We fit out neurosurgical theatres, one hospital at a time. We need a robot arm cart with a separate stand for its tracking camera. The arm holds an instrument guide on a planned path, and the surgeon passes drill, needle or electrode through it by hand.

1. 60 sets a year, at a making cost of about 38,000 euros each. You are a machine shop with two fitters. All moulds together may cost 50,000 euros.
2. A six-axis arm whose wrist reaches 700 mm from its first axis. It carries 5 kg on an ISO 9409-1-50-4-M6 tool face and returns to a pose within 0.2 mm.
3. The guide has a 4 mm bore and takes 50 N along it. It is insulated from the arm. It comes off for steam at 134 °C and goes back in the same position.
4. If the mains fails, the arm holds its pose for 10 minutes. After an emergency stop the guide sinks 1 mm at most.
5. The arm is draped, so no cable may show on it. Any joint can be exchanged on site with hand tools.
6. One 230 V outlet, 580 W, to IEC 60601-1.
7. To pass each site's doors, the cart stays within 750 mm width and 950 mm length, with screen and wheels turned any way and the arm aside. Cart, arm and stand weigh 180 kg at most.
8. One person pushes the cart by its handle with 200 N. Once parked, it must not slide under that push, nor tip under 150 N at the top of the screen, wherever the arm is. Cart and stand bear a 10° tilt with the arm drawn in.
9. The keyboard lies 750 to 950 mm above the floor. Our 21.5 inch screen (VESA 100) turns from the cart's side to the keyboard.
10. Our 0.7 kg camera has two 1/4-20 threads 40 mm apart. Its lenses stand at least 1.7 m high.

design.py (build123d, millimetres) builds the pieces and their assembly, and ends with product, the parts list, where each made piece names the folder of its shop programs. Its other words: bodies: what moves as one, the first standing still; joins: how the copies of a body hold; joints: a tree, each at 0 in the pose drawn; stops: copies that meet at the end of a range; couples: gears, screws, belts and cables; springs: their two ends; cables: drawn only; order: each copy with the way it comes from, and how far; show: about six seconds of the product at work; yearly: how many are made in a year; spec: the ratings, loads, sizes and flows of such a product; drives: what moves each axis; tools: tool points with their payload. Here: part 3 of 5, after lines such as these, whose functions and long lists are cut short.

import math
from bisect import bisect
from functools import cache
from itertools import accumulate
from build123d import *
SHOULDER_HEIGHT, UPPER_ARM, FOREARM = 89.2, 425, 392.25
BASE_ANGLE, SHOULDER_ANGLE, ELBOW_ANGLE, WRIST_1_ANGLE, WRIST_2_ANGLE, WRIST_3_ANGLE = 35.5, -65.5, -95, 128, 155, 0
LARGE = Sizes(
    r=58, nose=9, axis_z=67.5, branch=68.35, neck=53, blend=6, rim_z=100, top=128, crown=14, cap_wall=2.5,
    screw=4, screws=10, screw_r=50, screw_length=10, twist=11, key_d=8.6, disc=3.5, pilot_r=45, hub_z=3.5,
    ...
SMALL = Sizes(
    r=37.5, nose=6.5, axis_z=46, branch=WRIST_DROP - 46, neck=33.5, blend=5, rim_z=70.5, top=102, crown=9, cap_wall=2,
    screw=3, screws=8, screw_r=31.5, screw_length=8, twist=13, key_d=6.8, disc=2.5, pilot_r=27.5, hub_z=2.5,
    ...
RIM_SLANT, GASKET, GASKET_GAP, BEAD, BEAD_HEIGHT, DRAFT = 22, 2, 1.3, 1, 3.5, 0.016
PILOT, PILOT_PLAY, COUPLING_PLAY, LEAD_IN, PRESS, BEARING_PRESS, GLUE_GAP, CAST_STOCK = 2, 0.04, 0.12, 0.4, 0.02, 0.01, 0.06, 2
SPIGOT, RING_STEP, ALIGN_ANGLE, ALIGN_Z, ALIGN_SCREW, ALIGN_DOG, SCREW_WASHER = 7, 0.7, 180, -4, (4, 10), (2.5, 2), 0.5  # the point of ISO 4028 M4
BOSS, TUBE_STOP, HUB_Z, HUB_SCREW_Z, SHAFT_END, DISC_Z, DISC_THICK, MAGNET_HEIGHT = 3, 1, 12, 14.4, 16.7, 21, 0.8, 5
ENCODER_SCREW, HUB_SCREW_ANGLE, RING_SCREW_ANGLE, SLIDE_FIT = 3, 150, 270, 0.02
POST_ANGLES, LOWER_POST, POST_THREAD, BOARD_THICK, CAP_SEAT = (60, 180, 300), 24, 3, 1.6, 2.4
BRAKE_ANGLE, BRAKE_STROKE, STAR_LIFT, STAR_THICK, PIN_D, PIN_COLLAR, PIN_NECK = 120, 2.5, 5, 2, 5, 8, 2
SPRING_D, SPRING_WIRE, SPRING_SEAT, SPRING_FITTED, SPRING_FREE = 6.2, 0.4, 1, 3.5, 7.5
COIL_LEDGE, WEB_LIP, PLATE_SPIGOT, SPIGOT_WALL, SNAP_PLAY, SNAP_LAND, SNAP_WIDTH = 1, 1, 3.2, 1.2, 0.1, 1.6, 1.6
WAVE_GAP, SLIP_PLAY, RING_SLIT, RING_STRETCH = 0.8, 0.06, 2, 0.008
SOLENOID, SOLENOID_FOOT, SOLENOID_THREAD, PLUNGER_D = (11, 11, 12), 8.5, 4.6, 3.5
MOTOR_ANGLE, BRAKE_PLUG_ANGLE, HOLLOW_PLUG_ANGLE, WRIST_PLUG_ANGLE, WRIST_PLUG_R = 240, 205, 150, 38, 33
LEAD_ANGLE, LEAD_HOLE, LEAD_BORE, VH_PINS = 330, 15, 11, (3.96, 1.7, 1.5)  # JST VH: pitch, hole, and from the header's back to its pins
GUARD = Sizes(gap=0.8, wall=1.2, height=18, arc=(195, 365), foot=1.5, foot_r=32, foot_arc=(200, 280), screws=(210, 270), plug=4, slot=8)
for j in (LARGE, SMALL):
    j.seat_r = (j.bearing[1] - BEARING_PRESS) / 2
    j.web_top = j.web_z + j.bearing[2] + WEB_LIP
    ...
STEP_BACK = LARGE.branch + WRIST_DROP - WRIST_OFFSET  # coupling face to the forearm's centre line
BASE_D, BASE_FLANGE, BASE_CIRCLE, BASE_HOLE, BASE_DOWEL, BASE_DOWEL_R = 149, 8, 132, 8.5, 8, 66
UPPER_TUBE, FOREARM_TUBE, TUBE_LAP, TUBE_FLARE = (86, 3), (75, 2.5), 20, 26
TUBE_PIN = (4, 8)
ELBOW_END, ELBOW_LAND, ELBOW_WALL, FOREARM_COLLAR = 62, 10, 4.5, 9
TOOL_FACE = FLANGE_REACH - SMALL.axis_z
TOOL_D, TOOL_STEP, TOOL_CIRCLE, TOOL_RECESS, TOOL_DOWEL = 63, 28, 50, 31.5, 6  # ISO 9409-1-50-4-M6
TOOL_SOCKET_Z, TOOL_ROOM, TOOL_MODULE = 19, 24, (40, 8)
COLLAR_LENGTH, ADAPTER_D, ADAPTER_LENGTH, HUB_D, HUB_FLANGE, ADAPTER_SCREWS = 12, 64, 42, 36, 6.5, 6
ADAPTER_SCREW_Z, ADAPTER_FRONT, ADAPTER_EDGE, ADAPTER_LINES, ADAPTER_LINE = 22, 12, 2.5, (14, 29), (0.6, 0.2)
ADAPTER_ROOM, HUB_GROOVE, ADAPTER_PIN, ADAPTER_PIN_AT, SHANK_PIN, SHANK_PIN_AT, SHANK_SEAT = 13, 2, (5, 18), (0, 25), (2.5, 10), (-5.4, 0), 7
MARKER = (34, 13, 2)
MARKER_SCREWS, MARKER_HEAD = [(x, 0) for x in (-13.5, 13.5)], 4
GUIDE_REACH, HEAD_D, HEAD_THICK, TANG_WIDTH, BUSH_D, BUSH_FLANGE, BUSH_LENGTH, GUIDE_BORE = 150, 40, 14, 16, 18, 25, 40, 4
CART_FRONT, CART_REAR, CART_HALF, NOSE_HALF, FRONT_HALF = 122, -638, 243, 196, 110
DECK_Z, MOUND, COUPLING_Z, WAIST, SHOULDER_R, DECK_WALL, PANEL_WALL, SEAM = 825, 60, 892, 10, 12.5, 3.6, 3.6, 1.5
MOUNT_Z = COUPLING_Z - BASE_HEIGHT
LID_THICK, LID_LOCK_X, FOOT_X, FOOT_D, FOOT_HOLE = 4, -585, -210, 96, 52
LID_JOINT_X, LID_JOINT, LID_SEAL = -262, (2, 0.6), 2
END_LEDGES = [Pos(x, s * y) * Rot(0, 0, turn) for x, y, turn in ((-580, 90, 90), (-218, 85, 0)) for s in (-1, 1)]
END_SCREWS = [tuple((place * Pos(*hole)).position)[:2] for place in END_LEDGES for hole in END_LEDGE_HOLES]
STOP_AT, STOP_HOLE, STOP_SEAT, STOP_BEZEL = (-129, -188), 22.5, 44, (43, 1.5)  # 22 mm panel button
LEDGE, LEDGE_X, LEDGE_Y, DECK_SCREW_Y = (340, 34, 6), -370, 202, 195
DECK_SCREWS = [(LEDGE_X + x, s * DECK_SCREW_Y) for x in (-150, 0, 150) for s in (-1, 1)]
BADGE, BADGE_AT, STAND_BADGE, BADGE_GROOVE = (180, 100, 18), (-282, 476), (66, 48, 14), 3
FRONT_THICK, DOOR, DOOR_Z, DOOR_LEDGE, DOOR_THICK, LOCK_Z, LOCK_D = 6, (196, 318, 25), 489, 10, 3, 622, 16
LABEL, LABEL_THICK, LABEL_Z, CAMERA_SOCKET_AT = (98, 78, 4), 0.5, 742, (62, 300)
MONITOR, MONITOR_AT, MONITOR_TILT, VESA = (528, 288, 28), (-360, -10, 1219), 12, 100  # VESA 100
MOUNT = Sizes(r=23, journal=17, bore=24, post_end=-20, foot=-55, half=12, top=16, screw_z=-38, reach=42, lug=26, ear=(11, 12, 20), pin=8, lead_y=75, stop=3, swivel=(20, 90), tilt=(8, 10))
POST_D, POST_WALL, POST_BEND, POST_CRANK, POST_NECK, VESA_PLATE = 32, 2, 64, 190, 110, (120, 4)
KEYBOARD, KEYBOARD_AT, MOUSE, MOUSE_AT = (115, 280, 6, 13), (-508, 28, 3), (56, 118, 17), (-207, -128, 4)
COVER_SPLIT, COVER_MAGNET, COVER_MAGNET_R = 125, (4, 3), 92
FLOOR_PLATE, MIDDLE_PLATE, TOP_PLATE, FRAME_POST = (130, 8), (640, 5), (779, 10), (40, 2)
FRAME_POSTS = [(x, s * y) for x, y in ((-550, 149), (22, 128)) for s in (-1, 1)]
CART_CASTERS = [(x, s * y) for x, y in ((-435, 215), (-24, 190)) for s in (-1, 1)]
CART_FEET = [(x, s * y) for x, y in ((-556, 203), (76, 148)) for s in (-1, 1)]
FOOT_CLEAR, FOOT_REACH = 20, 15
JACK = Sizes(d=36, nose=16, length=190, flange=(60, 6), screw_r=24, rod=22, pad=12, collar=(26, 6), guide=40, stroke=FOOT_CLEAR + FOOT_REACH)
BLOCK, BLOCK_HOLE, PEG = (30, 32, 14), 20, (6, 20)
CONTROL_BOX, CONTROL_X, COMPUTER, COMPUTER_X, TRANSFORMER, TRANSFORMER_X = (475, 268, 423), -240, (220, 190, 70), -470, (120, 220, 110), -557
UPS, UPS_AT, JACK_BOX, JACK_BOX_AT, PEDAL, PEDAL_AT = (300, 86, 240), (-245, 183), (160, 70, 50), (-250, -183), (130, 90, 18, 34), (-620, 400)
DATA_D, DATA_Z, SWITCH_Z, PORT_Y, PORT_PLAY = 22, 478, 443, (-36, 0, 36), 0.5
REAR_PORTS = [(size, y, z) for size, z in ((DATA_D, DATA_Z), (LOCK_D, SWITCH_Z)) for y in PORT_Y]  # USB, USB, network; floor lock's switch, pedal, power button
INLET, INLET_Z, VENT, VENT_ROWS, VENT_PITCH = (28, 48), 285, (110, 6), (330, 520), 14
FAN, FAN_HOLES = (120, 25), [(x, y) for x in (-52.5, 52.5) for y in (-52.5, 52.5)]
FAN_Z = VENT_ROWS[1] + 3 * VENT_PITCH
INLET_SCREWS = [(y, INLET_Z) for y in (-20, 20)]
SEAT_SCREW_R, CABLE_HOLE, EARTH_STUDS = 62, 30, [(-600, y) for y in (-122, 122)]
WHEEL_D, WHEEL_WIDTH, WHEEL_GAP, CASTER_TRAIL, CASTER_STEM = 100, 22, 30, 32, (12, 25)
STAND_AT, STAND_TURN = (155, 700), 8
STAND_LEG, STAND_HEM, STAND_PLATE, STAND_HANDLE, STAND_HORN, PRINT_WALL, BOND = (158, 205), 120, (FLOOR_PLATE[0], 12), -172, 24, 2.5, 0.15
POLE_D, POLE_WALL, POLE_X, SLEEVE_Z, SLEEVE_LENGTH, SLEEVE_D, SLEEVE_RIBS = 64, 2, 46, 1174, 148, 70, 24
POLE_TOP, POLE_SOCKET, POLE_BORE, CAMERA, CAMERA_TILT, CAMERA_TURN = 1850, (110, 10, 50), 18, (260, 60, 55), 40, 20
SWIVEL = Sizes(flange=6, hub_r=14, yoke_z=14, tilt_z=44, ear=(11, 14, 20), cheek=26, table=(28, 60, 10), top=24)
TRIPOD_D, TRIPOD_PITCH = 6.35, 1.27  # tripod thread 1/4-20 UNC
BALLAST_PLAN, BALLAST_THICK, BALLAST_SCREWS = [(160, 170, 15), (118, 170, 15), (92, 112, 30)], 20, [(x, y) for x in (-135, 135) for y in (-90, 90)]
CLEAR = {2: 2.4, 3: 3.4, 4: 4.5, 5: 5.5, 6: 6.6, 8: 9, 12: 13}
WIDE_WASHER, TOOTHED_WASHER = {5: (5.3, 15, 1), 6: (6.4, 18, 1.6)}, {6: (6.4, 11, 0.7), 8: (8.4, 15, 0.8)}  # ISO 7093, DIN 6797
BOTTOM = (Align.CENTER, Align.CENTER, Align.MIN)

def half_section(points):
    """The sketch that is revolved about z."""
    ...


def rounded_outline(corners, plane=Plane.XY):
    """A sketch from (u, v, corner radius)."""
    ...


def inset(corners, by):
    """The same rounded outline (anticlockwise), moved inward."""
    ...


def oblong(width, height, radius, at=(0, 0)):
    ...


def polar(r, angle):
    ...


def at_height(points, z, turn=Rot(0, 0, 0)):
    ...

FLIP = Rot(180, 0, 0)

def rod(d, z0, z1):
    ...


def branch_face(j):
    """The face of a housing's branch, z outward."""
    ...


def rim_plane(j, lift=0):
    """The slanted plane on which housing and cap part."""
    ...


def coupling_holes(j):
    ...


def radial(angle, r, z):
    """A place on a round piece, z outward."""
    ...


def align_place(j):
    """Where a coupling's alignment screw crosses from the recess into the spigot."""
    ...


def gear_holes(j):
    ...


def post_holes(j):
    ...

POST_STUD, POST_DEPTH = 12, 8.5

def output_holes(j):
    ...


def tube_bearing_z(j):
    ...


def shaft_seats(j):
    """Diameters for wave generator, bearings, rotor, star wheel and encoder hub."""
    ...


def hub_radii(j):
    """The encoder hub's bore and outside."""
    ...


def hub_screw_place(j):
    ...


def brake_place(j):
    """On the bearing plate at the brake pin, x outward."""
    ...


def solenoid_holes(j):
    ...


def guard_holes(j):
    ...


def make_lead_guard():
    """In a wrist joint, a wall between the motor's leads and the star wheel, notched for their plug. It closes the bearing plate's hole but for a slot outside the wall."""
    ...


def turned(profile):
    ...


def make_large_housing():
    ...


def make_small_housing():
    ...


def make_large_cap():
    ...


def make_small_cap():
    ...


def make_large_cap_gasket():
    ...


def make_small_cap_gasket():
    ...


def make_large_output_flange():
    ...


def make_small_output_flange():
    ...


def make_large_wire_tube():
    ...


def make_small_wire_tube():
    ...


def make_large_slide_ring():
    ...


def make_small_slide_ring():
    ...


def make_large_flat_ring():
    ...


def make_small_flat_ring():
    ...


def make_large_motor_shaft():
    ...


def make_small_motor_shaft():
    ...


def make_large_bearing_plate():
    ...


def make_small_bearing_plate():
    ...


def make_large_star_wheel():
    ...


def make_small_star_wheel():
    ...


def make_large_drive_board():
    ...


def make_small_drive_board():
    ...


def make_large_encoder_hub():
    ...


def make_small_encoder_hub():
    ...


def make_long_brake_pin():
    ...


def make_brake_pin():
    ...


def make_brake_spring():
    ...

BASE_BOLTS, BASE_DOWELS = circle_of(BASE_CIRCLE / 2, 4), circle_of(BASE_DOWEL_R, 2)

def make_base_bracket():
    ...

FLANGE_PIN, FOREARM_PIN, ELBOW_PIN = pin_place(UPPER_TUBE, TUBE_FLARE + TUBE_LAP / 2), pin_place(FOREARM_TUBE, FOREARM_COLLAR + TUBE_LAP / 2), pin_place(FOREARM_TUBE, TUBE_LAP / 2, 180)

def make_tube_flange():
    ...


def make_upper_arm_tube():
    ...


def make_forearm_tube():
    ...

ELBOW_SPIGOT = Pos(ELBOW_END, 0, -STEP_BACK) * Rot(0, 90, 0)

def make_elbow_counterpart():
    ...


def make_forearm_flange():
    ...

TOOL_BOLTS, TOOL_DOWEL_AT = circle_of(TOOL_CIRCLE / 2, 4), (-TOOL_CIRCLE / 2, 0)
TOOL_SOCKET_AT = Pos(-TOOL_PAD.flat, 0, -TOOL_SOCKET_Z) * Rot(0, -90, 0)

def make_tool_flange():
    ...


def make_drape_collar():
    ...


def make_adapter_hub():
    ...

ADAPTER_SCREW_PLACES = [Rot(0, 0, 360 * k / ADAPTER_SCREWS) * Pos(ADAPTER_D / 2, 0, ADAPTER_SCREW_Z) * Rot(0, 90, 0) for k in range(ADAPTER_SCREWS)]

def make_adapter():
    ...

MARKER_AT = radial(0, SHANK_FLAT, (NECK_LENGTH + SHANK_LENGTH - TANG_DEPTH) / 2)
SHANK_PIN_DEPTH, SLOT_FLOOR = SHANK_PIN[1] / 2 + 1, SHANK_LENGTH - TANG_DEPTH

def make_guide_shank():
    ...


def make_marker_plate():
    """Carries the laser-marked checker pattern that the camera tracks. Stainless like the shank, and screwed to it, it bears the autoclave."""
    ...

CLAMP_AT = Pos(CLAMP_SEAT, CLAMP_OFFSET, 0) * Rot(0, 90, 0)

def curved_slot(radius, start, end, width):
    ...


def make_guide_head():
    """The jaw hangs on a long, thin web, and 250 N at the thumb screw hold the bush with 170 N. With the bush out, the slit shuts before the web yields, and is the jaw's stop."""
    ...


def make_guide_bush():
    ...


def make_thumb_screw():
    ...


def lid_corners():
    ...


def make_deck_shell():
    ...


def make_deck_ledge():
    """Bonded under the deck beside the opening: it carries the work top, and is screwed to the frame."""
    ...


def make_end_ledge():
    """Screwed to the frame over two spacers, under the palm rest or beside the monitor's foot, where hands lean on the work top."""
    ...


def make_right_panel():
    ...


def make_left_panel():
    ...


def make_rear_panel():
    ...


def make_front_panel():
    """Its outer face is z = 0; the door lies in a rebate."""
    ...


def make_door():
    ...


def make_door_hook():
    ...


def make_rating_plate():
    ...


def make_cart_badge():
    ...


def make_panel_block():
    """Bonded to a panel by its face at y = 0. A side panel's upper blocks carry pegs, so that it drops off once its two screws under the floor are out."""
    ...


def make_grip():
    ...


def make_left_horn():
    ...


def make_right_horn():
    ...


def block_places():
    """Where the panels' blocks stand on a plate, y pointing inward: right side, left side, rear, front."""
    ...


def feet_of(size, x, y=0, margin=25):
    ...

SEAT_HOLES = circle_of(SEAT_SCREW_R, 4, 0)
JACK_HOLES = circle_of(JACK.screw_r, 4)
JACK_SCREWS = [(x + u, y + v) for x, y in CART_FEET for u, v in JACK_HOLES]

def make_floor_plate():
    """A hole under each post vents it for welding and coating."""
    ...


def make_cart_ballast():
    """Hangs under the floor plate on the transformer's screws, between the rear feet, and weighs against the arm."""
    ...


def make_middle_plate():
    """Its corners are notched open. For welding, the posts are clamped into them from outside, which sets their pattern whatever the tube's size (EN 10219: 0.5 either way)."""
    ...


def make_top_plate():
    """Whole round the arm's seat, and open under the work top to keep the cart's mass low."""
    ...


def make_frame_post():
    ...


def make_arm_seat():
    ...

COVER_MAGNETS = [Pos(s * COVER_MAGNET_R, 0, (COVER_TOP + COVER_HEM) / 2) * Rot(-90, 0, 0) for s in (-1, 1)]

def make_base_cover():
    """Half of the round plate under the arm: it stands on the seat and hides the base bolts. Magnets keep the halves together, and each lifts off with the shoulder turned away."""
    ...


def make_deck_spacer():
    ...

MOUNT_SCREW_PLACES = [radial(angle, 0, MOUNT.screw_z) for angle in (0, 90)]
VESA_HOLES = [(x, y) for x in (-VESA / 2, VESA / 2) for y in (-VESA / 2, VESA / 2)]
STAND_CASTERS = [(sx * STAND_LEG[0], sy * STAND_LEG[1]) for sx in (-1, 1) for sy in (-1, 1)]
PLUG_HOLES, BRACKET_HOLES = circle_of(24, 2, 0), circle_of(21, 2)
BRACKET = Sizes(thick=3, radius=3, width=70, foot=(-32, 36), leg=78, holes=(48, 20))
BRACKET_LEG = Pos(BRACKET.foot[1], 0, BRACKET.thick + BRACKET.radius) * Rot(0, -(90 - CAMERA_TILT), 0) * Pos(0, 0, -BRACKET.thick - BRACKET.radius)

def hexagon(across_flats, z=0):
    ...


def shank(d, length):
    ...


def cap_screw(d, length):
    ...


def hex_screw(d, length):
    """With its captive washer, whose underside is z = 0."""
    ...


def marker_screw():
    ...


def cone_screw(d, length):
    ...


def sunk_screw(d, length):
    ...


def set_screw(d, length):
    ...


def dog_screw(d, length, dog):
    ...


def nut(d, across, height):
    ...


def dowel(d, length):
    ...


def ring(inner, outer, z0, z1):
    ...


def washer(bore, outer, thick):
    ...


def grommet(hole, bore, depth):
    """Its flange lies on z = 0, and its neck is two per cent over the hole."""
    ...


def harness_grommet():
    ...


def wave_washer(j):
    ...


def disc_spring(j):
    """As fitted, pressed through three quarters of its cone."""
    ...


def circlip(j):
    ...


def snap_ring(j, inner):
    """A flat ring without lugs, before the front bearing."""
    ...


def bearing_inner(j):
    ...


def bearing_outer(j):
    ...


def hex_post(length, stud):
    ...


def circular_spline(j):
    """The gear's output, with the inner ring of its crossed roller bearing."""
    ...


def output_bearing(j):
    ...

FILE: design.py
def flexspline(j):
    inner, outer, brim, rim = j.cup_r - 0.65, j.cup_r - 0.05, j.spline_r + 1, j.gear_r - 0.02
    with BuildPart() as part:
        revolve(half_section([(inner, j.gear_z + 1), (outer, j.gear_z + 1), (outer, j.web_z - 1), (brim, j.web_z - 1), (brim, j.web_z - 2), (rim, j.web_z - 2), (rim, j.web_z, 0.5),
                              (brim, j.web_z), (brim, j.web_z - 0.4), (inner, j.web_z - 0.4)]), Axis.Z)
        with Locations(*gear_holes(j)):
            Hole(CLEAR[j.screw] / 2)
    return part.part


def wave_generator(j):
    bore, start = shaft_seats(j).cam / 2, j.gear_z + 1
    end = start + j.cam_width
    return turned([(bore, start), (j.cup_r - 0.7, start, 0.3), (j.cup_r - 0.7, end, 0.3), (bore + 3, end), (bore + 3, end + 3), (bore, end + 3, 0.5)])


def stator(j):
    inner, outer = j.gap_r + 1, j.stator_r - 2.5
    with BuildPart() as part:
        revolve(half_section([(j.gap_r, j.stack[0]), (j.stator_r - GLUE_GAP / 2, j.stack[0], 0.3), (j.stator_r - GLUE_GAP / 2, j.stack[1]), (j.gap_r, j.stack[1])]), Axis.Z)
        with BuildSketch(Plane.XY.offset(j.stack[0] - j.coil)):
            with PolarLocations((inner + outer) / 2, 12):
                RectangleRounded(outer - inner, 0.48 * inner, 0.15 * inner)
        extrude(amount=j.stack[1] - j.stack[0] + 2 * j.coil)
    return part.part


def rotor(j):
    return turned([((shaft_seats(j).rotor + GLUE_GAP) / 2, j.stack[0] - 1, 0.5), (j.gap_r - 0.5, j.stack[0] - 1), (j.gap_r - 0.5, j.stack[1] + 1), ((shaft_seats(j).rotor + GLUE_GAP) / 2, j.stack[1] + 1)])


def shaft_seal(j):
    """Its case is pressed into the output flange, and its lip, 0.2 under the shaft's size, faces the grease."""
    lip, case, top = j.seal[0] / 2 - 0.1, j.seal[1] / 2 + 0.04, j.gear_z
    return turned([(lip + 0.5, j.seal_z), (case, j.seal_z, 0.3), (case, top), (case - 1, top), (case - 1, j.seal_z + 1), (lip + 1.2, j.seal_z + 1), (lip + 0.8, top - 0.3), (lip, top - 0.8)])


def code_disc(j):
    return ring(hub_radii(j)[1] + GLUE_GAP / 2, j.code_r, j.plate_top + DISC_Z - DISC_THICK, j.plate_top + DISC_Z)


def ring_screw_place(j):
    return radial(RING_SCREW_ANGLE, j.tube[0] / 2 + ENCODER_SCREW, j.tube_top - MAGNET_HEIGHT / 2)


def magnet_ring(j):
    with BuildPart() as part:
        add(ring((j.tube[0] + SLIDE_FIT) / 2, j.magnet_r, j.tube_top - MAGNET_HEIGHT, j.tube_top))
        add(ring_screw_place(j) * rod(ENCODER_SCREW, -ENCODER_SCREW - 1, j.magnet_r), mode=Mode.SUBTRACT)
    return part.part


def block(length, width, height):
    with BuildPart() as part:
        Box(length, width, height, align=BOTTOM)
    return part.part


def keyed_plug(length, width, height):
    """A header with its plug pushed in, at their mated size; its row of poles lies along y."""
    with BuildPart() as part:
        Box(width, length, height, align=BOTTOM)
        with Locations((width / 2, 0, 0.7 * height)):
            Box(1.2, length / 3, height, align=BOTTOM, mode=Mode.SUBTRACT)
    return part.part


SOLENOID_Z, ARMATURE = 11, (5, 4)


def solenoid():
    """Stands on the bearing plate over the brake pin, x outward."""
    with BuildPart() as part:
        with Locations((0, 0, SOLENOID_Z)):
            Box(*SOLENOID, align=BOTTOM)
        with Locations(*[(2, s * (SOLENOID[1] / 2 - 0.4)) for s in (-1, 1)]):
            Box(5, 0.8, SOLENOID_Z, align=BOTTOM)
        with Locations(*[(2, s * (SOLENOID_FOOT - 0.4)) for s in (-1, 1)]):
            Box(5, 6, 1, align=BOTTOM)
        with Locations(*[(2, s * SOLENOID_FOOT) for s in (-1, 1)]):
            Hole(CLEAR[2] / 2, 2)
        add(rod(PLUNGER_D + 0.1, SOLENOID_Z, SOLENOID_Z + SOLENOID[2]), mode=Mode.SUBTRACT)
        add(rod(ARMATURE[0] + 0.1, SOLENOID_Z + 2, SOLENOID_Z + 2 + ARMATURE[1] + BRAKE_STROKE), mode=Mode.SUBTRACT)
    return part.part


def plunger():
    """Its top stands through the board, where a finger can press it."""
    r, low, high = PLUNGER_D / 2, SOLENOID_Z + 2, SOLENOID_Z + 2 + ARMATURE[1]
    return turned([(0, SOLENOID_Z), (PIN_NECK / 2, SOLENOID_Z), (PIN_NECK / 2, 8), (r, 8), (r, low), (ARMATURE[0] / 2, low), (ARMATURE[0] / 2, high), (r, high), (r, LOWER_POST + 4, 0.5), (0, LOWER_POST + 4)])


def tool_socket():
    with BuildPart() as part:
        revolve(half_section([*shank(8, 10), (5.5, 0), (5.5, 3), (4.5, 3), (4.5, 9, 0.8), (0, 9)]), Axis.Z)
    return part.part


# ---------------------------------------------------------------- bought: cart and stand
def caster_stem():
    top = FLOOR_PLATE[0]
    return turned([(0, top - 30), (11, top - 30), (11, top - 26), (8, top - 26), (8, top - 4), (19, top - 4), (19, top), (CASTER_STEM[0] / 2, top), (CASTER_STEM[0] / 2, top + CASTER_STEM[1], 1), (0, top + CASTER_STEM[1])])


def caster_fork():
    top, axle = FLOOR_PLATE[0], WHEEL_D / 2
    with BuildPart() as part:
        extrude(rounded_outline([(20, top - 24, 0), (-CASTER_TRAIL - 26, top - 24, 22), (-CASTER_TRAIL - 30, axle - 22, 20), (8, axle - 14, 20)], Plane.XZ), WHEEL_GAP / 2 - 0.5, both=True)
        add(turned([(0, top - 33), (15, top - 33), (22, top - 25), (22, top - 4.1, 2), (0, top - 4.1)]))
        with Locations(Pos(-CASTER_TRAIL - 40, 0, axle + 22) * Rot(0, -20, 0)):
            Box(36, WHEEL_GAP - 6, 7)
        add(rod(22.1, top - 30.1, top - 25.9), mode=Mode.SUBTRACT)
        add(rod(16.1, top - 26, top), mode=Mode.SUBTRACT)
        with Locations(Pos(-CASTER_TRAIL, 0, axle) * Rot(90, 0, 0)):
            Hole(6.05)
    return part.part


def caster_wheels():
    r, near, far = WHEEL_D / 2, WHEEL_GAP / 2, WHEEL_GAP / 2 + WHEEL_WIDTH
    side = [(6, near), (r, near, 3), (r, far, 5), (r - 12, far), (r - 14, far - 2), (0, far + 1)]
    return turned([*side, *[(p[0], -p[1], *p[2:]) for p in reversed(side)]])


def jack_case():
    """Its flange stands on the floor plate at z = 0. Rod and collar run in preloaded guides."""
    r, bore, room, (flange, thick) = JACK.d / 2, (JACK.rod + SLIDE_FIT) / 2, (JACK.collar[0] + SLIDE_FIT) / 2, JACK.flange
    top = JACK.guide + JACK.collar[1] + JACK.stroke
    with BuildPart() as part:
        revolve(half_section([(bore, -JACK.nose), (r, -JACK.nose, 1), (r, 0), (flange / 2, 0), (flange / 2, thick), (r, thick), (r, JACK.length, 2), (0, JACK.length), (0, top), (room, top), (room, JACK.guide), (bore, JACK.guide)]), Axis.Z)
        with Locations(*JACK_HOLES):
            Hole(CLEAR[5] / 2)
    return part.part


def jack_foot():
    """Drawn as its rubber pad meets the floor, with the travel that lifts the cart still left under its collar."""
    r, rod_r, (collar, thick) = JACK.d / 2, JACK.rod / 2, JACK.collar
    collar_z = JACK.guide + FOOT_REACH
    return turned([(0, -FLOOR_TOP), (r, -FLOOR_TOP, 1), (r, JACK.pad - FLOOR_TOP, 3), (rod_r, JACK.pad - FLOOR_TOP), (rod_r, collar_z), (collar / 2, collar_z), (collar / 2, collar_z + thick), (0, collar_z + thick)])


def case(size, thread, depth):
    """A bought unit in its housing, with four threads in its underside."""
    with BuildPart() as part:
        Box(*size, align=BOTTOM)
        fillet(part.edges().filter_by(Axis.Z), 8)
        with Locations(*at_height(feet_of(size, 0), 0, FLIP)):
            Hole(thread / 2, depth)
    return part.part


def mains_inlet():
    with BuildPart() as part:
        extrude(rounded_outline(oblong(50, INLET[1] + 6, 4)), 3)
        extrude(rounded_outline(oblong(INLET[0] - 0.6, INLET[1] - 0.6, 3)), -35)
        extrude(rounded_outline(oblong(23, 16, 3, (0, -11)), Plane.XY.offset(3)), -16, mode=Mode.SUBTRACT)
        extrude(rounded_outline(oblong(19, 12, 1, (0, 14))), 6)
        with Locations(*[(y, 0) for y, _ in INLET_SCREWS]):
            Hole(CLEAR[3] / 2)
    return part.part


def fan():
    side, thick = FAN
    with BuildPart() as part:
        extrude(rounded_outline(oblong(side, side, 5)), -thick)
        Hole(side / 2 - 2)
        Box(side - 2, 5, 3, align=(Align.CENTER, Align.CENTER, Align.MAX))
        Box(5, side - 2, 3, align=(Align.CENTER, Align.CENTER, Align.MAX))
        add(rod(50, 1 - thick, 0))
        with Locations(*FAN_HOLES):
            Hole(CLEAR[4] / 2)
    return part.part


def earth_lug():
    with BuildPart() as part:
        Cylinder(6, 1, align=BOTTOM)
        with Locations((-11, 0, 0)):
            Box(12, 5, 1, align=BOTTOM)
        with Locations((-15, 0, 0)):
            Box(8, 5, 5, align=BOTTOM)
        Hole(CLEAR[6] / 2)
    return part.part


def stop_button():
    return turned([(0, -16), (11, -16), (11, 0), (14.5, 0), (14.5, 5, 1), (11, 5), (11, 8), (15.5, 8), (15.5, 23, 2), (10, 23.5), (9, 22.5), (0, 22.5)])


def stop_contacts():
    return turned([(11, 0), (15, 0), (15, -6), (17, -6), (17, -45, 2), (0, -45), (0, -13), (11, -13)])


def stop_bezel():
    return turned([(STOP_HOLE / 2, 0), (STOP_BEZEL[0] / 2, 0), (STOP_BEZEL[0] / 2, STOP_BEZEL[1], 0.8), (STOP_HOLE / 2, STOP_BEZEL[1])])


def lid_seal():
    """The blue line round the work top: stuck to its edge, and squeezed by a quarter in the seam."""
    with BuildPart() as part:
        extrude(rounded_outline(inset(lid_corners(), -LID_SEAL)), DECK_WALL)
        extrude(rounded_outline(lid_corners()), DECK_WALL, mode=Mode.SUBTRACT)
    return part.part


def lock_barrel(key):
    with BuildPart() as part:
        revolve(half_section([*shank(LOCK_D, 16), (11, 0), (11, 3, 1.5), (0, 3)]), Axis.Z)
        if key:
            extrude(rounded_outline([(3, 3, 0), (3, 10, 0), (10, 13, 3), (8, 27, 6), (-8, 27, 6), (-10, 13, 3), (-3, 10, 0), (-3, 3, 0)], Plane.XZ), 1, both=True)
        else:
            with Locations((0, 0, 3)):
                Box(2, 9, 6, mode=Mode.SUBTRACT)
    return part.part


def lock_cam():
    with BuildPart() as part:
        extrude(hexagon(19), -3)
        extrude(rounded_outline(oblong(20, 42, 6, (0, 11)), Plane.XY.offset(-3)), -2)
        Hole(LOCK_D / 2)
    return part.part


def camera_socket():
    return turned([*shank(LOCK_D, 18), (11, 0), (11, 3, 1), (8, 3), (8, 24, 2), (0, 24)])


def data_socket(mouth):
    with BuildPart() as part:
        revolve(half_section([*shank(DATA_D, 24), (14, 0), (14, 3, 1), (0, 3)]), Axis.Z)
        extrude(rounded_outline(oblong(*mouth, 0.5), Plane.XY.offset(3)), -10, mode=Mode.SUBTRACT)
    return part.part


def panel_button():
    return turned([*shank(LOCK_D, 24), (9.5, 0), (9.5, 2, 0.8), (6.5, 2), (6.5, 1), (0, 1)])


def pedal():
    """Its lead enters the high end, at -x."""
    length, width, low, high = PEDAL
    with BuildPart() as part:
        extrude(rounded_outline(oblong(length, width, 15)), high)
        split(bisect_by=Plane(Pos(0, 0, (low + high) / 2) * Rot(0, math.degrees(math.atan((high - low) / length)), 0)), keep=Keep.BOTTOM)
    return part.part


def mount_base():
    """A sleeve over the post's end, and the hollow journal of the swivel; z = 0 is level with the tilt axis."""
    m, sleeve = MOUNT, POST_D / 2 + 0.15
    with BuildPart() as part:
        revolve(half_section([(sleeve, m.foot, 1), (m.r, m.foot, 1), (m.r, -m.half), (m.journal, -m.half), (m.journal, m.half), (m.r, m.half), (m.r, m.top, 1),
                              (m.bore / 2, m.top, 1), (m.bore / 2, m.post_end), (sleeve, m.post_end)]), Axis.Z)
        add(Pos(m.swivel[0], 0) * rod(m.stop, -m.half, m.stop - m.half))
        with Locations(*MOUNT_SCREW_PLACES):
            add(rod(6, 0, m.r + 1), mode=Mode.SUBTRACT)
    return part.part


def mount_yoke():
    """The stop pins of swivel and tilt run in its two curved slots."""
    m, (r, near, far) = MOUNT, MOUNT.ear
    with BuildPart() as part:
        Cylinder(m.r, 2 * m.half - 0.1)
        for side in (-1, 1):
            extrude(rounded_outline([(0, r, 0), (-m.reach - r, r, r - 0.5), (-m.reach - r, -r, r - 0.5), (0, -r, 0)], Plane.YZ.offset(side * near)), side * (far - near), (1, 0, 0))
        Hole(m.journal + 0.05)
        with Locations(Pos(0, -m.reach, 0) * Rot(0, 90, 0)):
            Hole(m.pin / 2 + 0.05)
        extrude(Pos(0, 0, -m.half) * curved_slot(m.swivel[0], 0, m.swivel[1], m.stop + 0.1), m.stop + 0.5, (0, 0, 1), mode=Mode.SUBTRACT)
        extrude(Plane.YZ * Pos(-m.reach, 0) * curved_slot(m.tilt[0], -MONITOR_TILT - m.tilt[1], 0, m.stop + 0.1), far - 2, both=True, mode=Mode.SUBTRACT)
    return part.part


def mount_plate():
    """The monitor lies against z = 0."""
    m, (r, near, far) = MOUNT, MOUNT.ear
    with BuildPart() as part:
        extrude(rounded_outline(oblong(VESA_PLATE[0], VESA_PLATE[0], 10)), VESA_PLATE[1])
        extrude(rounded_outline([(r, 0, 0), (r, m.lug + r, r - 0.5), (-r, m.lug + r, r - 0.5), (-r, 0, 0)], Plane.YZ), near - 0.05, both=True)
        add(Pos(0, 0, m.lug) * Rot(0, 90, 0) * rod(m.pin, -far, far))
        add(Pos(0, 0, m.lug + m.tilt[0]) * Rot(0, 90, 0) * rod(m.stop, -near - m.stop, near + m.stop))
        with Locations(*VESA_HOLES):
            Hole(CLEAR[4] / 2)
    return part.part


def monitor():
    with BuildPart() as part:
        extrude(rounded_outline(oblong(*MONITOR[:2], 6), Plane.XY.offset(-1)), 1 - MONITOR[2])
        extrude(rounded_outline(oblong(*MONITOR[:2], 6)), -1)
        extrude(rounded_outline(inset(oblong(*MONITOR[:2], 6), 2.5)), -2, mode=Mode.SUBTRACT)
        loft([rounded_outline(oblong(w, h, 30), Plane.XY.offset(-MONITOR[2] - z)) for w, h, z in ((420, 240, 0), (340, 180, 14))])
        with Locations(*at_height(VESA_HOLES, -MONITOR[2] - 14, FLIP)):
            Hole(2, 10)
    return part.part


def monitor_glass():
    with BuildPart() as part:
        extrude(rounded_outline(inset(oblong(*MONITOR[:2], 6), 3.8)), -2)
        extrude(rounded_outline(oblong(MONITOR[0] - 56, MONITOR[1] - 50, 1, (0, 4))), -0.3, mode=Mode.SUBTRACT)
    return part.part


def keyboard():
    depth, width, low, high = KEYBOARD
    with BuildPart() as part:
        extrude(rounded_outline(oblong(depth, width, 6)), high + 2)
        top = Plane(Pos(0, 0, (low + high) / 2) * Rot(0, -math.degrees(math.atan((high - low) / depth)), 0))
        split(bisect_by=top, keep=Keep.BOTTOM)
        with BuildSketch(top):
            with GridLocations(18, 19, 5, 14):
                Rectangle(15, 16)
        extrude(amount=2)
    return part.part


def mouse():
    width, length, height = MOUSE
    with BuildPart() as part:
        loft([rounded_outline(oblong(width * w, length * l, width * w * 0.44), Plane.XY.offset(height * z)) for z, w, l in ((0, 0.86, 0.9), (0.4, 1, 1), (0.75, 0.9, 0.86), (1, 0.5, 0.45))])
    return part.part


def swivel_base():
    s = SWIVEL
    with BuildPart() as part:
        revolve(half_section([(POLE_BORE / 2, 0), (POLE_D / 2, 0), (POLE_D / 2, s.flange, 1), (s.hub_r, s.flange), (s.hub_r, s.yoke_z), (s.hub_r - 2, s.yoke_z), (s.hub_r - 2, s.yoke_z + 6),
                              (s.hub_r, s.yoke_z + 6), (s.hub_r, s.yoke_z + 9), (POLE_BORE / 2, s.yoke_z + 9)]), Axis.Z)
        with Locations(*PLUG_HOLES):
            Hole(CLEAR[6] / 2)
    return part.part


def swivel_ear(near, far, reach):
    """Round the tilt axis at z = 0, between two distances from the middle, and straight on to that z."""
    with BuildPart() as part:
        for side in (-1, 1):
            with BuildSketch(Plane.XZ.offset(side * near)):
                Circle(SWIVEL.ear[0])
                with Locations((0, reach / 2)):
                    Rectangle(2 * SWIVEL.ear[0], abs(reach))
            extrude(amount=side * (far - near))
    return part.part


def swivel_yoke():
    s = SWIVEL
    with BuildPart() as part:
        add(ring(s.hub_r - 1.95, s.hub_r + 4, s.yoke_z + 0.05, s.yoke_z + 5.95))
        add(swivel_ear(s.ear[1] + 0.5, s.ear[2], s.yoke_z + 0.05 - s.tilt_z).moved(Pos(0, 0, s.tilt_z)))
        with Locations(Pos(0, 0, s.tilt_z) * Rot(90, 0, 0)):
            Hole(4.05)
    return part.part


def swivel_table():
    """About its tilt axis."""
    s = SWIVEL
    with BuildPart() as part:
        with Locations((0, 0, s.top - s.table[2])):
            Box(*s.table, align=BOTTOM)
        add(swivel_ear(s.ear[2] + 0.05, s.cheek, s.top - s.table[2]))
        add([Rot(90 * side, 0, 0) * rod(8, s.ear[1], s.cheek) for side in (-1, 1)])
        add(rod(POLE_BORE, s.top - s.table[2], s.top), mode=Mode.SUBTRACT)
        with Locations(*at_height(BRACKET_HOLES, s.top)):
            Hole(3, s.table[2])
    return part.part


def camera():
    """Its mounting face is z = 0, and it looks along -z."""
    with BuildPart() as part:
        Box(CAMERA[2], CAMERA[0], CAMERA[1], align=(Align.CENTER, Align.CENTER, Align.MAX))
        chamfer(part.edges().filter_by(Axis.Y), 5)
        with Locations(*at_height([(0, s * (CAMERA[0] / 2 - 25)) for s in (-1, 1)], -CAMERA[1], FLIP)):
            CounterBoreHole(9, 13, 3, 6)
        with Locations(*[(0, s * BRACKET.holes[1]) for s in (-1, 1)]):
            Hole(TRIPOD_D / 2, 11)
    return part.part


# ---------------------------------------------------------------- where things stand
def following(frame, angle):
    """The next wrist housing, whose branch is coupled to this one's output."""
    return frame * Rot(0, 0, angle) * branch_face(SMALL).inverse()


BASE_FACE = Pos(0, 0, COUPLING_Z)
BASE = BASE_FACE * Rot(0, 0, BASE_ANGLE)
SHOULDER = BASE * branch_face(LARGE) * Rot(0, 0, SHOULDER_ANGLE - 90)
ELBOW = SHOULDER * Pos(UPPER_ARM, 0, 0) * Rot(0, 0, 180)
ELBOW_FACE = ELBOW * Rot(0, 0, ELBOW_ANGLE)
WRIST_1 = ELBOW_FACE * Pos(FOREARM, 0, -STEP_BACK) * Rot(0, 180, 0) * Pos(0, 0, -SMALL.axis_z)
WRIST_2 = following(WRIST_1, WRIST_1_ANGLE)
WRIST_3 = following(WRIST_2, WRIST_2_ANGLE)
TOOL_FLANGE = WRIST_3 * Rot(0, 0, WRIST_3_ANGLE)
LARGE.at, SMALL.at = [BASE, SHOULDER, ELBOW], [WRIST_1, WRIST_2, WRIST_3]
LARGE.out, SMALL.out = [BASE_FACE, BASE * branch_face(LARGE), ELBOW_FACE], [WRIST_2 * branch_face(SMALL), WRIST_3 * branch_face(SMALL), TOOL_FLANGE]
TUBE_ENDS = [SHOULDER * branch_face(LARGE), ELBOW * branch_face(LARGE)]
FOREARM_END = WRIST_1 * branch_face(SMALL)
LARGE.ends, SMALL.ends = TUBE_ENDS, [FOREARM_END]
TUBE_PINS = [end * FLANGE_PIN for end in TUBE_ENDS] + [ELBOW_FACE * ELBOW_SPIGOT * ELBOW_PIN, FOREARM_END * FOREARM_PIN]
TOOL = TOOL_FLANGE * Pos(0, 0, -TOOL_FACE) * FLIP
ADAPTER = TOOL * Pos(0, 0, COLLAR_LENGTH)
SHANK = ADAPTER * Pos(0, 0, ADAPTER_LENGTH)
GUIDE = TOOL * Plane((0, 0, GUIDE_REACH), (0, 0, 1), (0, 1, 0)).location
FRONT = Plane.YZ.offset(CART_FRONT).location
FAN_AT = Plane((CART_REAR + PANEL_WALL, 0, FAN_Z), (0, -1, 0), (-1, 0, 0)).location
INLET_AT = Plane((CART_REAR, 0, INLET_Z), (0, -1, 0), (-1, 0, 0)).location
PORTS = [INLET_AT * Pos(-y, z - INLET_Z) for _, y, z in REAR_PORTS]
STAND = Pos(*STAND_AT) * Rot(0, 0, STAND_TURN)
POLE_HEAD = STAND * Pos(POLE_X, 0, POLE_TOP) * Rot(0, 0, CAMERA_TURN - 90)
SWIVEL_AT = POLE_HEAD * Pos(0, 0, 8)
TILT_AT = SWIVEL_AT * Pos(0, 0, SWIVEL.tilt_z)
BRACKET_AT = TILT_AT * Pos(0, 0, SWIVEL.top)
CAMERA_AT = BRACKET_AT * BRACKET_LEG * Pos(BRACKET.holes[0], 0, 0)
COVER_HALVES = [Pos(0, 0, MOUNT_Z) * Rot(0, 0, COVER_SPLIT + angle) for angle in (180, 0)]
CASTERS = at_height(CART_CASTERS, 0) + [STAND * Pos(x, y) * Rot(0, 0, 100) for x, y in STAND_CASTERS]
AXLE = Pos(-CASTER_TRAIL, 0, WHEEL_D / 2) * Rot(90, 0, 0)
FLOOR_TOP, MIDDLE_TOP, FRAME_TOP, LID_Z = sum(FLOOR_PLATE), sum(MIDDLE_PLATE), sum(TOP_PLATE), DECK_Z - DECK_WALL
WORK_Z = LID_Z + LID_THICK
LOW_BLOCKS, PEG_BLOCKS = [[Pos(0, 0, z) * place * Rot(0, 180, 0) for place in block_places()[:count]] for z, count in ((FLOOR_PLATE[0], 8), (MIDDLE_PLATE[0], 4))]
HIGH_BLOCKS = [Pos(0, 0, MIDDLE_TOP) * place for place in block_places()[4:]]
CASTER_NUTS = at_height(CART_CASTERS, FLOOR_TOP) + [STAND * place for place in at_height(STAND_CASTERS, sum(STAND_PLATE))]


def copies(piece, frames, places=(Pos(),)):
    return [frame * place * piece for frame in frames for place in places]


def bearing_places(j):
    return [Pos(0, 0, j.web_z), Pos(0, 0, j.plate_z - WAVE_GAP)]


def on_board(j, r, angle, under=False):
    return Rot(0, 0, angle) * (Pos(r, 0, j.board_z) * FLIP if under else Pos(r, 0, j.board_top))


def harness_plugs(j):
    return [on_board(j, j.hollow_plug_r, HOLLOW_PLUG_ANGLE), on_board(j, j.branch_plug_r, 0)]


WRIST_PLUG = on_board(LARGE, WRIST_PLUG_R, WRIST_PLUG_ANGLE)  # behind a 5 A fuse; only the elbow's is used


def motor_plug(j):
    return on_board(j, j.motor_r, MOTOR_ANGLE, True)


def brake_plug(j):
    return on_board(j, j.board_r - 6, BRAKE_PLUG_ANGLE, True)


def optical_head(j):
    return on_board(j, j.code_r - 2, 315, True)


def magnetic_head(j):
    return on_board(j, j.magnet_r + 3.8, 90)


BRAKE_PLUG, OPTICAL_HEAD, MAGNETIC_HEAD = (5.9, 4.5, 8), (4, 4, 1.5), (5, 5, 2.5)

POLE_FOOT, STAND_SIDES = STAND * Pos(POLE_X, 0, sum(STAND_PLATE)), [STAND, STAND * Rot(0, 0, 180)]


ALIGN_PLACES = [out * align_place(j) for j in (LARGE, SMALL) for out in j.out] + [end * align_place(j) for j in (LARGE, SMALL) for end in j.ends]
EARTH_PLACES = at_height(EARTH_STUDS, FLOOR_TOP, Rot(0, 0, 180))
LUG_Z, BOND_Z = TOOTHED_WASHER[6][2], TOOTHED_WASHER[8][2]


def in_each_joint(piece, places):
    return [copy for j in (LARGE, SMALL) for copy in copies(piece, j.at, places(j))]


if __name__ == "__main__":
    assembly = Compound(children=[
        *copies(make_large_housing(), LARGE.at),  # Large housing
        *copies(make_large_cap(), LARGE.at),  # Large cap
        *copies(make_large_cap_gasket(), LARGE.at, [rim_plane(LARGE, (GASKET_GAP - GASKET) / 2).location]),  # Large cap gasket
        *copies(make_large_slide_ring(), LARGE.at + LARGE.ends),  # Large slide ring
        *copies(make_large_flat_ring(), LARGE.at + TUBE_ENDS),  # Large flat ring
        *copies(make_large_output_flange(), LARGE.out),  # Large output flange
        *copies(make_large_wire_tube(), LARGE.out),  # Large wire tube
        *copies(make_large_motor_shaft(), LARGE.at),  # Large motor shaft
        *copies(make_large_bearing_plate(), LARGE.at),  # Large bearing plate
        *copies(make_large_star_wheel(), LARGE.at, [Pos(0, 0, LARGE.plate_top + STAR_LIFT)]),  # Large star wheel
        *copies(make_large_drive_board(), LARGE.at, [Pos(0, 0, LARGE.board_z)]),  # Large drive board
        *copies(circular_spline(LARGE), LARGE.out),  # Large circular spline
        *copies(output_bearing(LARGE), LARGE.at),  # Large output bearing
        *copies(flexspline(LARGE), LARGE.at),  # Large flexspline
        *copies(wave_generator(LARGE), LARGE.at),  # Large wave generator
        *copies(stator(LARGE), LARGE.at),  # Large stator
        *copies(rotor(LARGE), LARGE.at),  # Large rotor
        *copies(bearing_inner(LARGE), LARGE.at, bearing_places(LARGE)),  # Large bearing inner ring
        *copies(bearing_outer(LARGE), LARGE.at, bearing_places(LARGE)),  # Large bearing outer ring
        *copies(snap_ring(LARGE, LARGE.snap.bore / 2 - SNAP_WIDTH), LARGE.at),  # Large bore ring
        *copies(snap_ring(LARGE, LARGE.snap.shaft / 2), LARGE.at),  # Large shaft ring
        *copies(wave_washer(LARGE), LARGE.at),  # Large wave washer
        *copies(disc_spring(LARGE), LARGE.at),  # Large disc spring
        *copies(circlip(LARGE), LARGE.at),  # Large circlip
        *copies(shaft_seal(LARGE), LARGE.out),  # Large shaft seal
        *copies(make_large_encoder_hub(), LARGE.at),  # Large encoder hub
        *copies(bearing_inner(LARGE.tube_bearing), LARGE.out, [Pos(0, 0, tube_bearing_z(LARGE))]),  # Large tube bearing inner ring
        *copies(bearing_outer(LARGE.tube_bearing), LARGE.at, [Pos(0, 0, tube_bearing_z(LARGE))]),  # Large tube bearing outer ring
        *copies(code_disc(LARGE), LARGE.at),  # Large code disc
        *copies(magnet_ring(LARGE), LARGE.out),  # Large magnet ring
        *copies(keyed_plug(*LARGE.plug), LARGE.at, harness_plugs(LARGE)),  # Large harness plug
        *copies(keyed_plug(*LARGE.motor_plug), LARGE.at, [motor_plug(LARGE)]),  # Large motor plug
        *copies(hex_post(LARGE.upper_post, 6), LARGE.at, at_height(post_holes(LARGE), LARGE.board_top)),  # Large cap post
        *copies(cap_screw(LARGE.screw, LARGE.gear_screw_length), LARGE.at, at_height(gear_holes(LARGE), LARGE.race_z, FLIP)),  # Large gear screw
        *copies(cap_screw(LARGE.screw, LARGE.output_screw_length), LARGE.out, at_height(output_holes(LARGE), LARGE.hub_z, FLIP)),  # Large output screw

        *copies(hex_screw(LARGE.screw, LARGE.screw_length), LARGE.out + TUBE_ENDS, at_height(coupling_holes(LARGE), LARGE.disc)),  # Large coupling screw
        *copies(make_small_housing(), SMALL.at),  # Small housing
        *copies(make_small_cap(), SMALL.at),  # Small cap
        *copies(make_small_cap_gasket(), SMALL.at, [rim_plane(SMALL, (GASKET_GAP - GASKET) / 2).location]),  # Small cap gasket
        *copies(make_small_slide_ring(), SMALL.at + SMALL.ends),  # Small slide ring
        *copies(make_small_flat_ring(), SMALL.at + [FOREARM_END]),  # Small flat ring
        *copies(make_small_output_flange(), SMALL.out),  # Small output flange
        *copies(make_small_wire_tube(), SMALL.out),  # Small wire tube
        *copies(make_small_motor_shaft(), SMALL.at),  # Small motor shaft
        *copies(make_small_bearing_plate(), SMALL.at),  # Small bearing plate
        *copies(make_small_star_wheel(), SMALL.at, [Pos(0, 0, SMALL.plate_top + STAR_LIFT)]),  # Small star wheel
        *copies(make_small_drive_board(), SMALL.at, [Pos(0, 0, SMALL.board_z)]),  # Small drive board
        *copies(circular_spline(SMALL), SMALL.out),  # Small circular spline
        *copies(output_bearing(SMALL), SMALL.at),  # Small output bearing
        *copies(flexspline(SMALL), SMALL.at),  # Small flexspline
        *copies(wave_generator(SMALL), SMALL.at),  # Small wave generator
        *copies(stator(SMALL), SMALL.at),  # Small stator
        *copies(rotor(SMALL), SMALL.at),  # Small rotor
        *copies(bearing_inner(SMALL), SMALL.at, bearing_places(SMALL)),  # Small bearing inner ring
        *copies(bearing_outer(SMALL), SMALL.at, bearing_places(SMALL)),  # Small bearing outer ring
        *copies(snap_ring(SMALL, SMALL.snap.bore / 2 - SNAP_WIDTH), SMALL.at),  # Small bore ring
        *copies(snap_ring(SMALL, SMALL.snap.shaft / 2), SMALL.at),  # Small shaft ring
        *copies(wave_washer(SMALL), SMALL.at),  # Small wave washer
        *copies(disc_spring(SMALL), SMALL.at),  # Small disc spring
        *copies(circlip(SMALL), SMALL.at),  # Small circlip
        *copies(shaft_seal(SMALL), SMALL.out),  # Small shaft seal
        *copies(make_small_encoder_hub(), SMALL.at),  # Small encoder hub
        *copies(bearing_inner(SMALL.tube_bearing), SMALL.out, [Pos(0, 0, tube_bearing_z(SMALL))]),  # Small tube bearing inner ring
        *copies(bearing_outer(SMALL.tube_bearing), SMALL.at, [Pos(0, 0, tube_bearing_z(SMALL))]),  # Small tube bearing outer ring
        *copies(code_disc(SMALL), SMALL.at),  # Small code disc
        *copies(magnet_ring(SMALL), SMALL.out),  # Small magnet ring
        *copies(keyed_plug(*SMALL.plug), SMALL.at, harness_plugs(SMALL)),  # Small harness plug
        *copies(keyed_plug(*SMALL.plug), LARGE.at, [WRIST_PLUG]),  # Wrist plug
        *copies(keyed_plug(*SMALL.motor_plug), SMALL.at, [motor_plug(SMALL)]),  # Small motor plug
        *copies(hex_post(SMALL.upper_post, 6), SMALL.at, at_height(post_holes(SMALL), SMALL.board_top)),  # Small cap post
        *copies(cap_screw(SMALL.screw, SMALL.gear_screw_length), SMALL.at, at_height(gear_holes(SMALL), SMALL.race_z, FLIP)),  # Small gear screw
        *copies(cap_screw(SMALL.screw, SMALL.output_screw_length), SMALL.out, at_height(output_holes(SMALL), SMALL.hub_z, FLIP)),  # Small output screw
        *copies(hex_screw(SMALL.screw, SMALL.screw_length), SMALL.out + [FOREARM_END], at_height(coupling_holes(SMALL), SMALL.disc)),  # Small coupling screw
        *copies(make_long_brake_pin(), LARGE.at, [brake_place(LARGE)]),  # Long brake pin
        *copies(make_brake_pin(), SMALL.at, [brake_place(SMALL)]),  # Brake pin
        *in_each_joint(set_screw(ENCODER_SCREW, ENCODER_SCREW), lambda j: [hub_screw_place(j)]),  # Hub screw
        *copies(set_screw(ENCODER_SCREW, ENCODER_SCREW), [out * ring_screw_place(j) for j in (LARGE, SMALL) for out in j.out]),  # Ring screw
        *copies(dog_screw(*ALIGN_SCREW, ALIGN_DOG), ALIGN_PLACES, [Pos(0, 0, ALIGN_SCREW[1] - ALIGN_DOG[1] - COUPLING_PLAY / 2)]),  # Alignment screw
        *copies(dowel(*TUBE_PIN), TUBE_PINS, [Pos(0, 0, -TUBE_PIN[1])]),  # Tube pin
        *in_each_joint(make_brake_spring(), lambda j: [brake_place(j) * Pos(0, 0, -SPRING_SEAT)]),  # Brake spring
        *in_each_joint(solenoid(), lambda j: [brake_place(j)]),  # Brake solenoid
        *in_each_joint(plunger(), lambda j: [brake_place(j)]),  # Solenoid plunger
        *in_each_joint(cap_screw(2, 5), lambda j: at_height(solenoid_holes(j), j.plate_top + 1)),  # Solenoid screw
        *copies(grommet(LEAD_HOLE, LEAD_BORE, 5), LARGE.at, [Pos(*polar(LARGE.lead_r, LEAD_ANGLE), LARGE.plate_top)]),  # Lead grommet
        *copies(make_lead_guard(), SMALL.at, [Pos(0, 0, SMALL.plate_top)]),  # Lead guard
        *copies(cap_screw(2, 5), SMALL.at, at_height(guard_holes(SMALL), SMALL.plate_top + GUARD.foot)),  # Guard screw
        *in_each_joint(hex_post(LOWER_POST, POST_STUD), lambda j: at_height(post_holes(j), j.plate_top)),  # Board post
        *in_each_joint(cap_screw(POST_THREAD, 6), lambda j: at_height(post_holes(j), j.seat_z)),  # Cap screw
        *in_each_joint(keyed_plug(*BRAKE_PLUG), lambda j: [brake_plug(j)]),  # Brake plug
        *in_each_joint(block(*OPTICAL_HEAD), lambda j: [optical_head(j)]),  # Optical read head
        *in_each_joint(block(*MAGNETIC_HEAD), lambda j: [magnetic_head(j)]),  # Magnetic read head
        BASE_FACE * make_base_bracket(),  # Base bracket-1
        *copies(cap_screw(8, 25), at_height(BASE_BOLTS, MOUNT_Z + BASE_FLANGE + BOND_Z)),  # Base bolt
        *copies(washer(*TOOTHED_WASHER[8]), at_height(SEAT_HOLES, TOP_PLATE[0], FLIP) + at_height(BASE_BOLTS, MOUNT_Z + BASE_FLANGE)),  # Bonding washer
        *copies(dowel(BASE_DOWEL, 18), at_height(BASE_DOWELS, MOUNT_Z - 11)),  # Base dowel
        *copies(make_tube_flange(), TUBE_ENDS),  # Tube flange
        TUBE_ENDS[0] * Pos(0, 0, TUBE_FLARE) * make_upper_arm_tube(),  # Upper arm tube-1
        ELBOW_FACE * make_elbow_counterpart(),  # Elbow counterpart-1
        FOREARM_END * Pos(0, 0, FOREARM_COLLAR) * make_forearm_tube(),  # Forearm tube-1
        FOREARM_END * make_forearm_flange(),  # Forearm flange-1
        TOOL_FLANGE * make_tool_flange(),  # Tool flange-1
        TOOL_FLANGE * Pos(0, 0, -TOOL_ROOM) * dowel(*TOOL_MODULE),  # Tool module-1
        TOOL_FLANGE * TOOL_SOCKET_AT * tool_socket(),  # Tool socket-1
        TOOL * Pos(*TOOL_DOWEL_AT, -6) * dowel(TOOL_DOWEL + 0.01, 24),  # Tool dowel-1
        TOOL * make_drape_collar(),  # Drape collar-1
        ADAPTER * make_adapter_hub(),  # Adapter hub-1
        *copies(cap_screw(6, 25), [ADAPTER], at_height(TOOL_BOLTS, HUB_FLANGE)),  # Tool bolt
        ADAPTER * make_adapter(),  # Adapter-1
        *copies(cone_screw(4, 14), [ADAPTER], [place * Pos(0, 0, HUB_D / 2 - 1.52 + 14 - ADAPTER_D / 2) for place in ADAPTER_SCREW_PLACES]),  # Adapter screw
        ADAPTER * Pos(*ADAPTER_PIN_AT) * dowel(*ADAPTER_PIN),  # Adapter pin-1
        *copies(dowel(*SHANK_PIN), [SHANK], [Pos(*SHANK_PIN_AT, z) for z in (-ADAPTER_FRONT, SLOT_FLOOR - SHANK_PIN[1] / 2)]),  # Shank pin
        SHANK * make_guide_shank(),  # Guide shank-1
        SHANK * Pos(0, 0, -ADAPTER_FRONT) * FLIP * cap_screw(6, 80),  # Shank screw-1
        SHANK * MARKER_AT * make_marker_plate(),  # Marker plate-1
        *copies(marker_screw(), [SHANK * MARKER_AT], at_height(MARKER_SCREWS, MARKER[2])),  # Marker screw
        GUIDE * make_guide_head(),  # Guide head-1
        GUIDE * make_guide_bush(),  # Guide bush-1
        GUIDE * CLAMP_AT * make_thumb_screw(),  # Thumb screw-1
        Pos(0, 0, FLOOR_PLATE[0]) * make_floor_plate(),  # Floor plate-1
        Pos(0, 0, MIDDLE_PLATE[0]) * make_middle_plate(),  # Middle plate-1
        Pos(0, 0, TOP_PLATE[0]) * make_top_plate(),  # Top plate-1
        *copies(make_frame_post(), at_height(FRAME_POSTS, FLOOR_TOP)),  # Frame post
        *copies(caster_stem(), CASTERS),  # Caster stem
        *copies(caster_fork(), CASTERS),  # Caster fork
        *copies(caster_wheels(), CASTERS, [AXLE]),  # Caster wheels
        *copies(nut(12, 19, 12), CASTER_NUTS),  # Caster nut
        *copies(jack_case(), at_height(CART_FEET, FLOOR_TOP)),  # Jack case
        *copies(jack_foot(), at_height(CART_FEET, FLOOR_TOP)),  # Jack foot
        *copies(cap_screw(5, 12), at_height(JACK_SCREWS, FLOOR_TOP + JACK.flange[1])),  # Jack screw
        Pos(*JACK_BOX_AT, FLOOR_TOP) * case(JACK_BOX, 6, 12),  # Jack controller-1
        Pos(*UPS_AT, FLOOR_TOP) * case(UPS, 6, 12),  # Backup supply-1
        *copies(cap_screw(6, 16), at_height(feet_of(JACK_BOX, *JACK_BOX_AT) + feet_of(UPS, *UPS_AT), FLOOR_PLATE[0], FLIP)),  # Unit screw
        Pos(CONTROL_X, 0, FLOOR_TOP) * case(CONTROL_BOX, 6, 12),  # Control box-1
        *copies(cap_screw(6, 16), at_height(feet_of(CONTROL_BOX, CONTROL_X), FLOOR_PLATE[0], FLIP)),  # Control box screw
        Pos(COMPUTER_X, 0, MIDDLE_PLATE[0]) * FLIP * case(COMPUTER, 4, 10),  # Computer-1
        *copies(cap_screw(4, 10), at_height(feet_of(COMPUTER, COMPUTER_X), MIDDLE_TOP)),  # Computer screw
        Pos(TRANSFORMER_X, 0, FLOOR_TOP) * case(TRANSFORMER, 6, 12),  # Transformer-1
        Pos(TRANSFORMER_X, 0, FLOOR_PLATE[0] - BALLAST_THICK) * make_cart_ballast(),  # Cart ballast-1
        *copies(cap_screw(6, 35), at_height(feet_of(TRANSFORMER, TRANSFORMER_X), FLOOR_PLATE[0] - BALLAST_THICK, FLIP)),  # Transformer screw
        Pos(0, 0, MIDDLE_TOP) * Rot(0, 0, BASE_ANGLE) * harness_grommet(),  # Harness grommet-1
        *copies(washer(*TOOTHED_WASHER[6]), EARTH_PLACES),  # Earth washer
        *copies(earth_lug(), EARTH_PLACES, [Pos(0, 0, LUG_Z)]),  # Earth lug
        *copies(cap_screw(6, 10), EARTH_PLACES, [Pos(0, 0, LUG_Z + 1)]),  # Earth screw
        Pos(0, 0, FRAME_TOP) * make_arm_seat(),  # Arm seat-1
        *copies(cap_screw(8, 25), at_height(SEAT_HOLES, TOP_PLATE[0] - BOND_Z, FLIP)),  # Seat bolt
        *copies(make_base_cover(), COVER_HALVES),  # Base cover
        *copies(rod(COVER_MAGNET[0], 0, COVER_MAGNET[1]), COVER_HALVES, COVER_MAGNETS),  # Cover magnet
        Pos() * make_right_panel(),  # Right panel-1
        Pos() * make_left_panel(),  # Left panel-1
        *copies(make_cart_badge(), [Pos(BADGE_AT[0], s * (CART_HALF - PANEL_WALL), BADGE_AT[1]) * Rot(-90 * s, 0, 0) for s in (-1, 1)]),  # Cart badge
        Pos() * make_rear_panel(),  # Rear panel-1
        INLET_AT * mains_inlet(),  # Mains inlet-1
        *copies(cap_screw(3, 10), [INLET_AT], [Pos(y, 0, 3) for y, _ in INLET_SCREWS]),  # Inlet screw
        *copies(nut(3, 5.5, 2.4), [INLET_AT], [Pos(y, 0, -PANEL_WALL) * FLIP for y, _ in INLET_SCREWS]),  # Inlet nut
        *copies(data_socket((13, 6)), PORTS[:2]),  # USB socket
        PORTS[2] * data_socket((12, 10)),  # Network socket-1
        *copies(nut(DATA_D, 26, 4), PORTS[:3], [Pos(0, 0, -PANEL_WALL) * FLIP]),  # Data socket nut
        PORTS[3] * panel_button(),  # Jack switch-1
        PORTS[4] * camera_socket(),  # Pedal socket-1
        PORTS[5] * panel_button(),  # Power button-1
        Pos(*PEDAL_AT) * pedal(),  # Pedal switch-1
        FAN_AT * fan(),  # Fan-1
        *copies(cap_screw(4, 35), [FAN_AT], at_height(FAN_HOLES, PANEL_WALL)),  # Fan screw
        *copies(nut(4, 7, 5), [FAN_AT], at_height(FAN_HOLES, -FAN[1], FLIP)),  # Fan nut
        FRONT * make_front_panel(),  # Front panel-1
        FRONT * Pos(0, 0, -DOOR_THICK) * make_door(),  # Door-1
        FRONT * Pos(0, DOOR_Z - DOOR[1] / 2 + DOOR_LEDGE + 3, -DOOR_THICK) * make_door_hook(),  # Door hook-1
        FRONT * Pos(0, LOCK_Z) * lock_barrel(False),  # Door lock-1
        FRONT * Pos(0, LOCK_Z, -DOOR_THICK) * lock_cam(),  # Lock cam-1
        FRONT * Pos(0, LABEL_Z) * make_rating_plate(),  # Rating plate-1
        FRONT * Pos(*CAMERA_SOCKET_AT) * camera_socket(),  # Camera socket-1
        *copies(nut(LOCK_D, 19, 4), [FRONT * Pos(*CAMERA_SOCKET_AT, -FRONT_THICK)] + [port * Pos(0, 0, -PANEL_WALL) for port in PORTS[3:]], [FLIP]),  # Socket nut
        *copies(make_panel_block(), LOW_BLOCKS + PEG_BLOCKS + HIGH_BLOCKS),  # Panel block
        *copies(dowel(*PEG), PEG_BLOCKS, [Pos(0, BLOCK_HOLE, BLOCK[2] - PEG[1])]),  # Panel peg
        *copies(washer(*WIDE_WASHER[5]), LOW_BLOCKS + HIGH_BLOCKS, [Pos(0, BLOCK_HOLE, BLOCK[2])]),  # Panel washer
        *copies(cap_screw(5, 20), LOW_BLOCKS + HIGH_BLOCKS, [Pos(0, BLOCK_HOLE, BLOCK[2] + WIDE_WASHER[5][2])]),  # Panel screw
        *copies(make_deck_spacer(), at_height(DECK_SCREWS + END_SCREWS, FRAME_TOP)),  # Deck spacer
        Pos() * make_deck_shell(),  # Deck shell-1
        *copies(make_deck_ledge(), [Pos(LEDGE_X, s * LEDGE_Y, LID_Z) * Rot(0, 0, 90 + 90 * s) for s in (-1, 1)]),  # Deck ledge
        *copies(make_end_ledge(), [Pos(0, 0, LID_Z)], END_LEDGES),  # End ledge
        *copies(sunk_screw(4, 40), at_height(DECK_SCREWS + END_SCREWS, LID_Z)),  # Deck screw
        Pos(*STOP_AT, DECK_Z) * stop_bezel(),  # Stop bezel-1
        Pos(*STOP_AT, DECK_Z + STOP_BEZEL[1]) * stop_button(),  # Stop button-1
        Pos(*STOP_AT, LID_Z) * stop_contacts(),  # Stop contacts-1
        Pos() * make_right_horn(),  # Right horn-1
        Pos() * make_left_horn(),  # Left horn-1
        Pos() * make_grip(),  # Grip-1
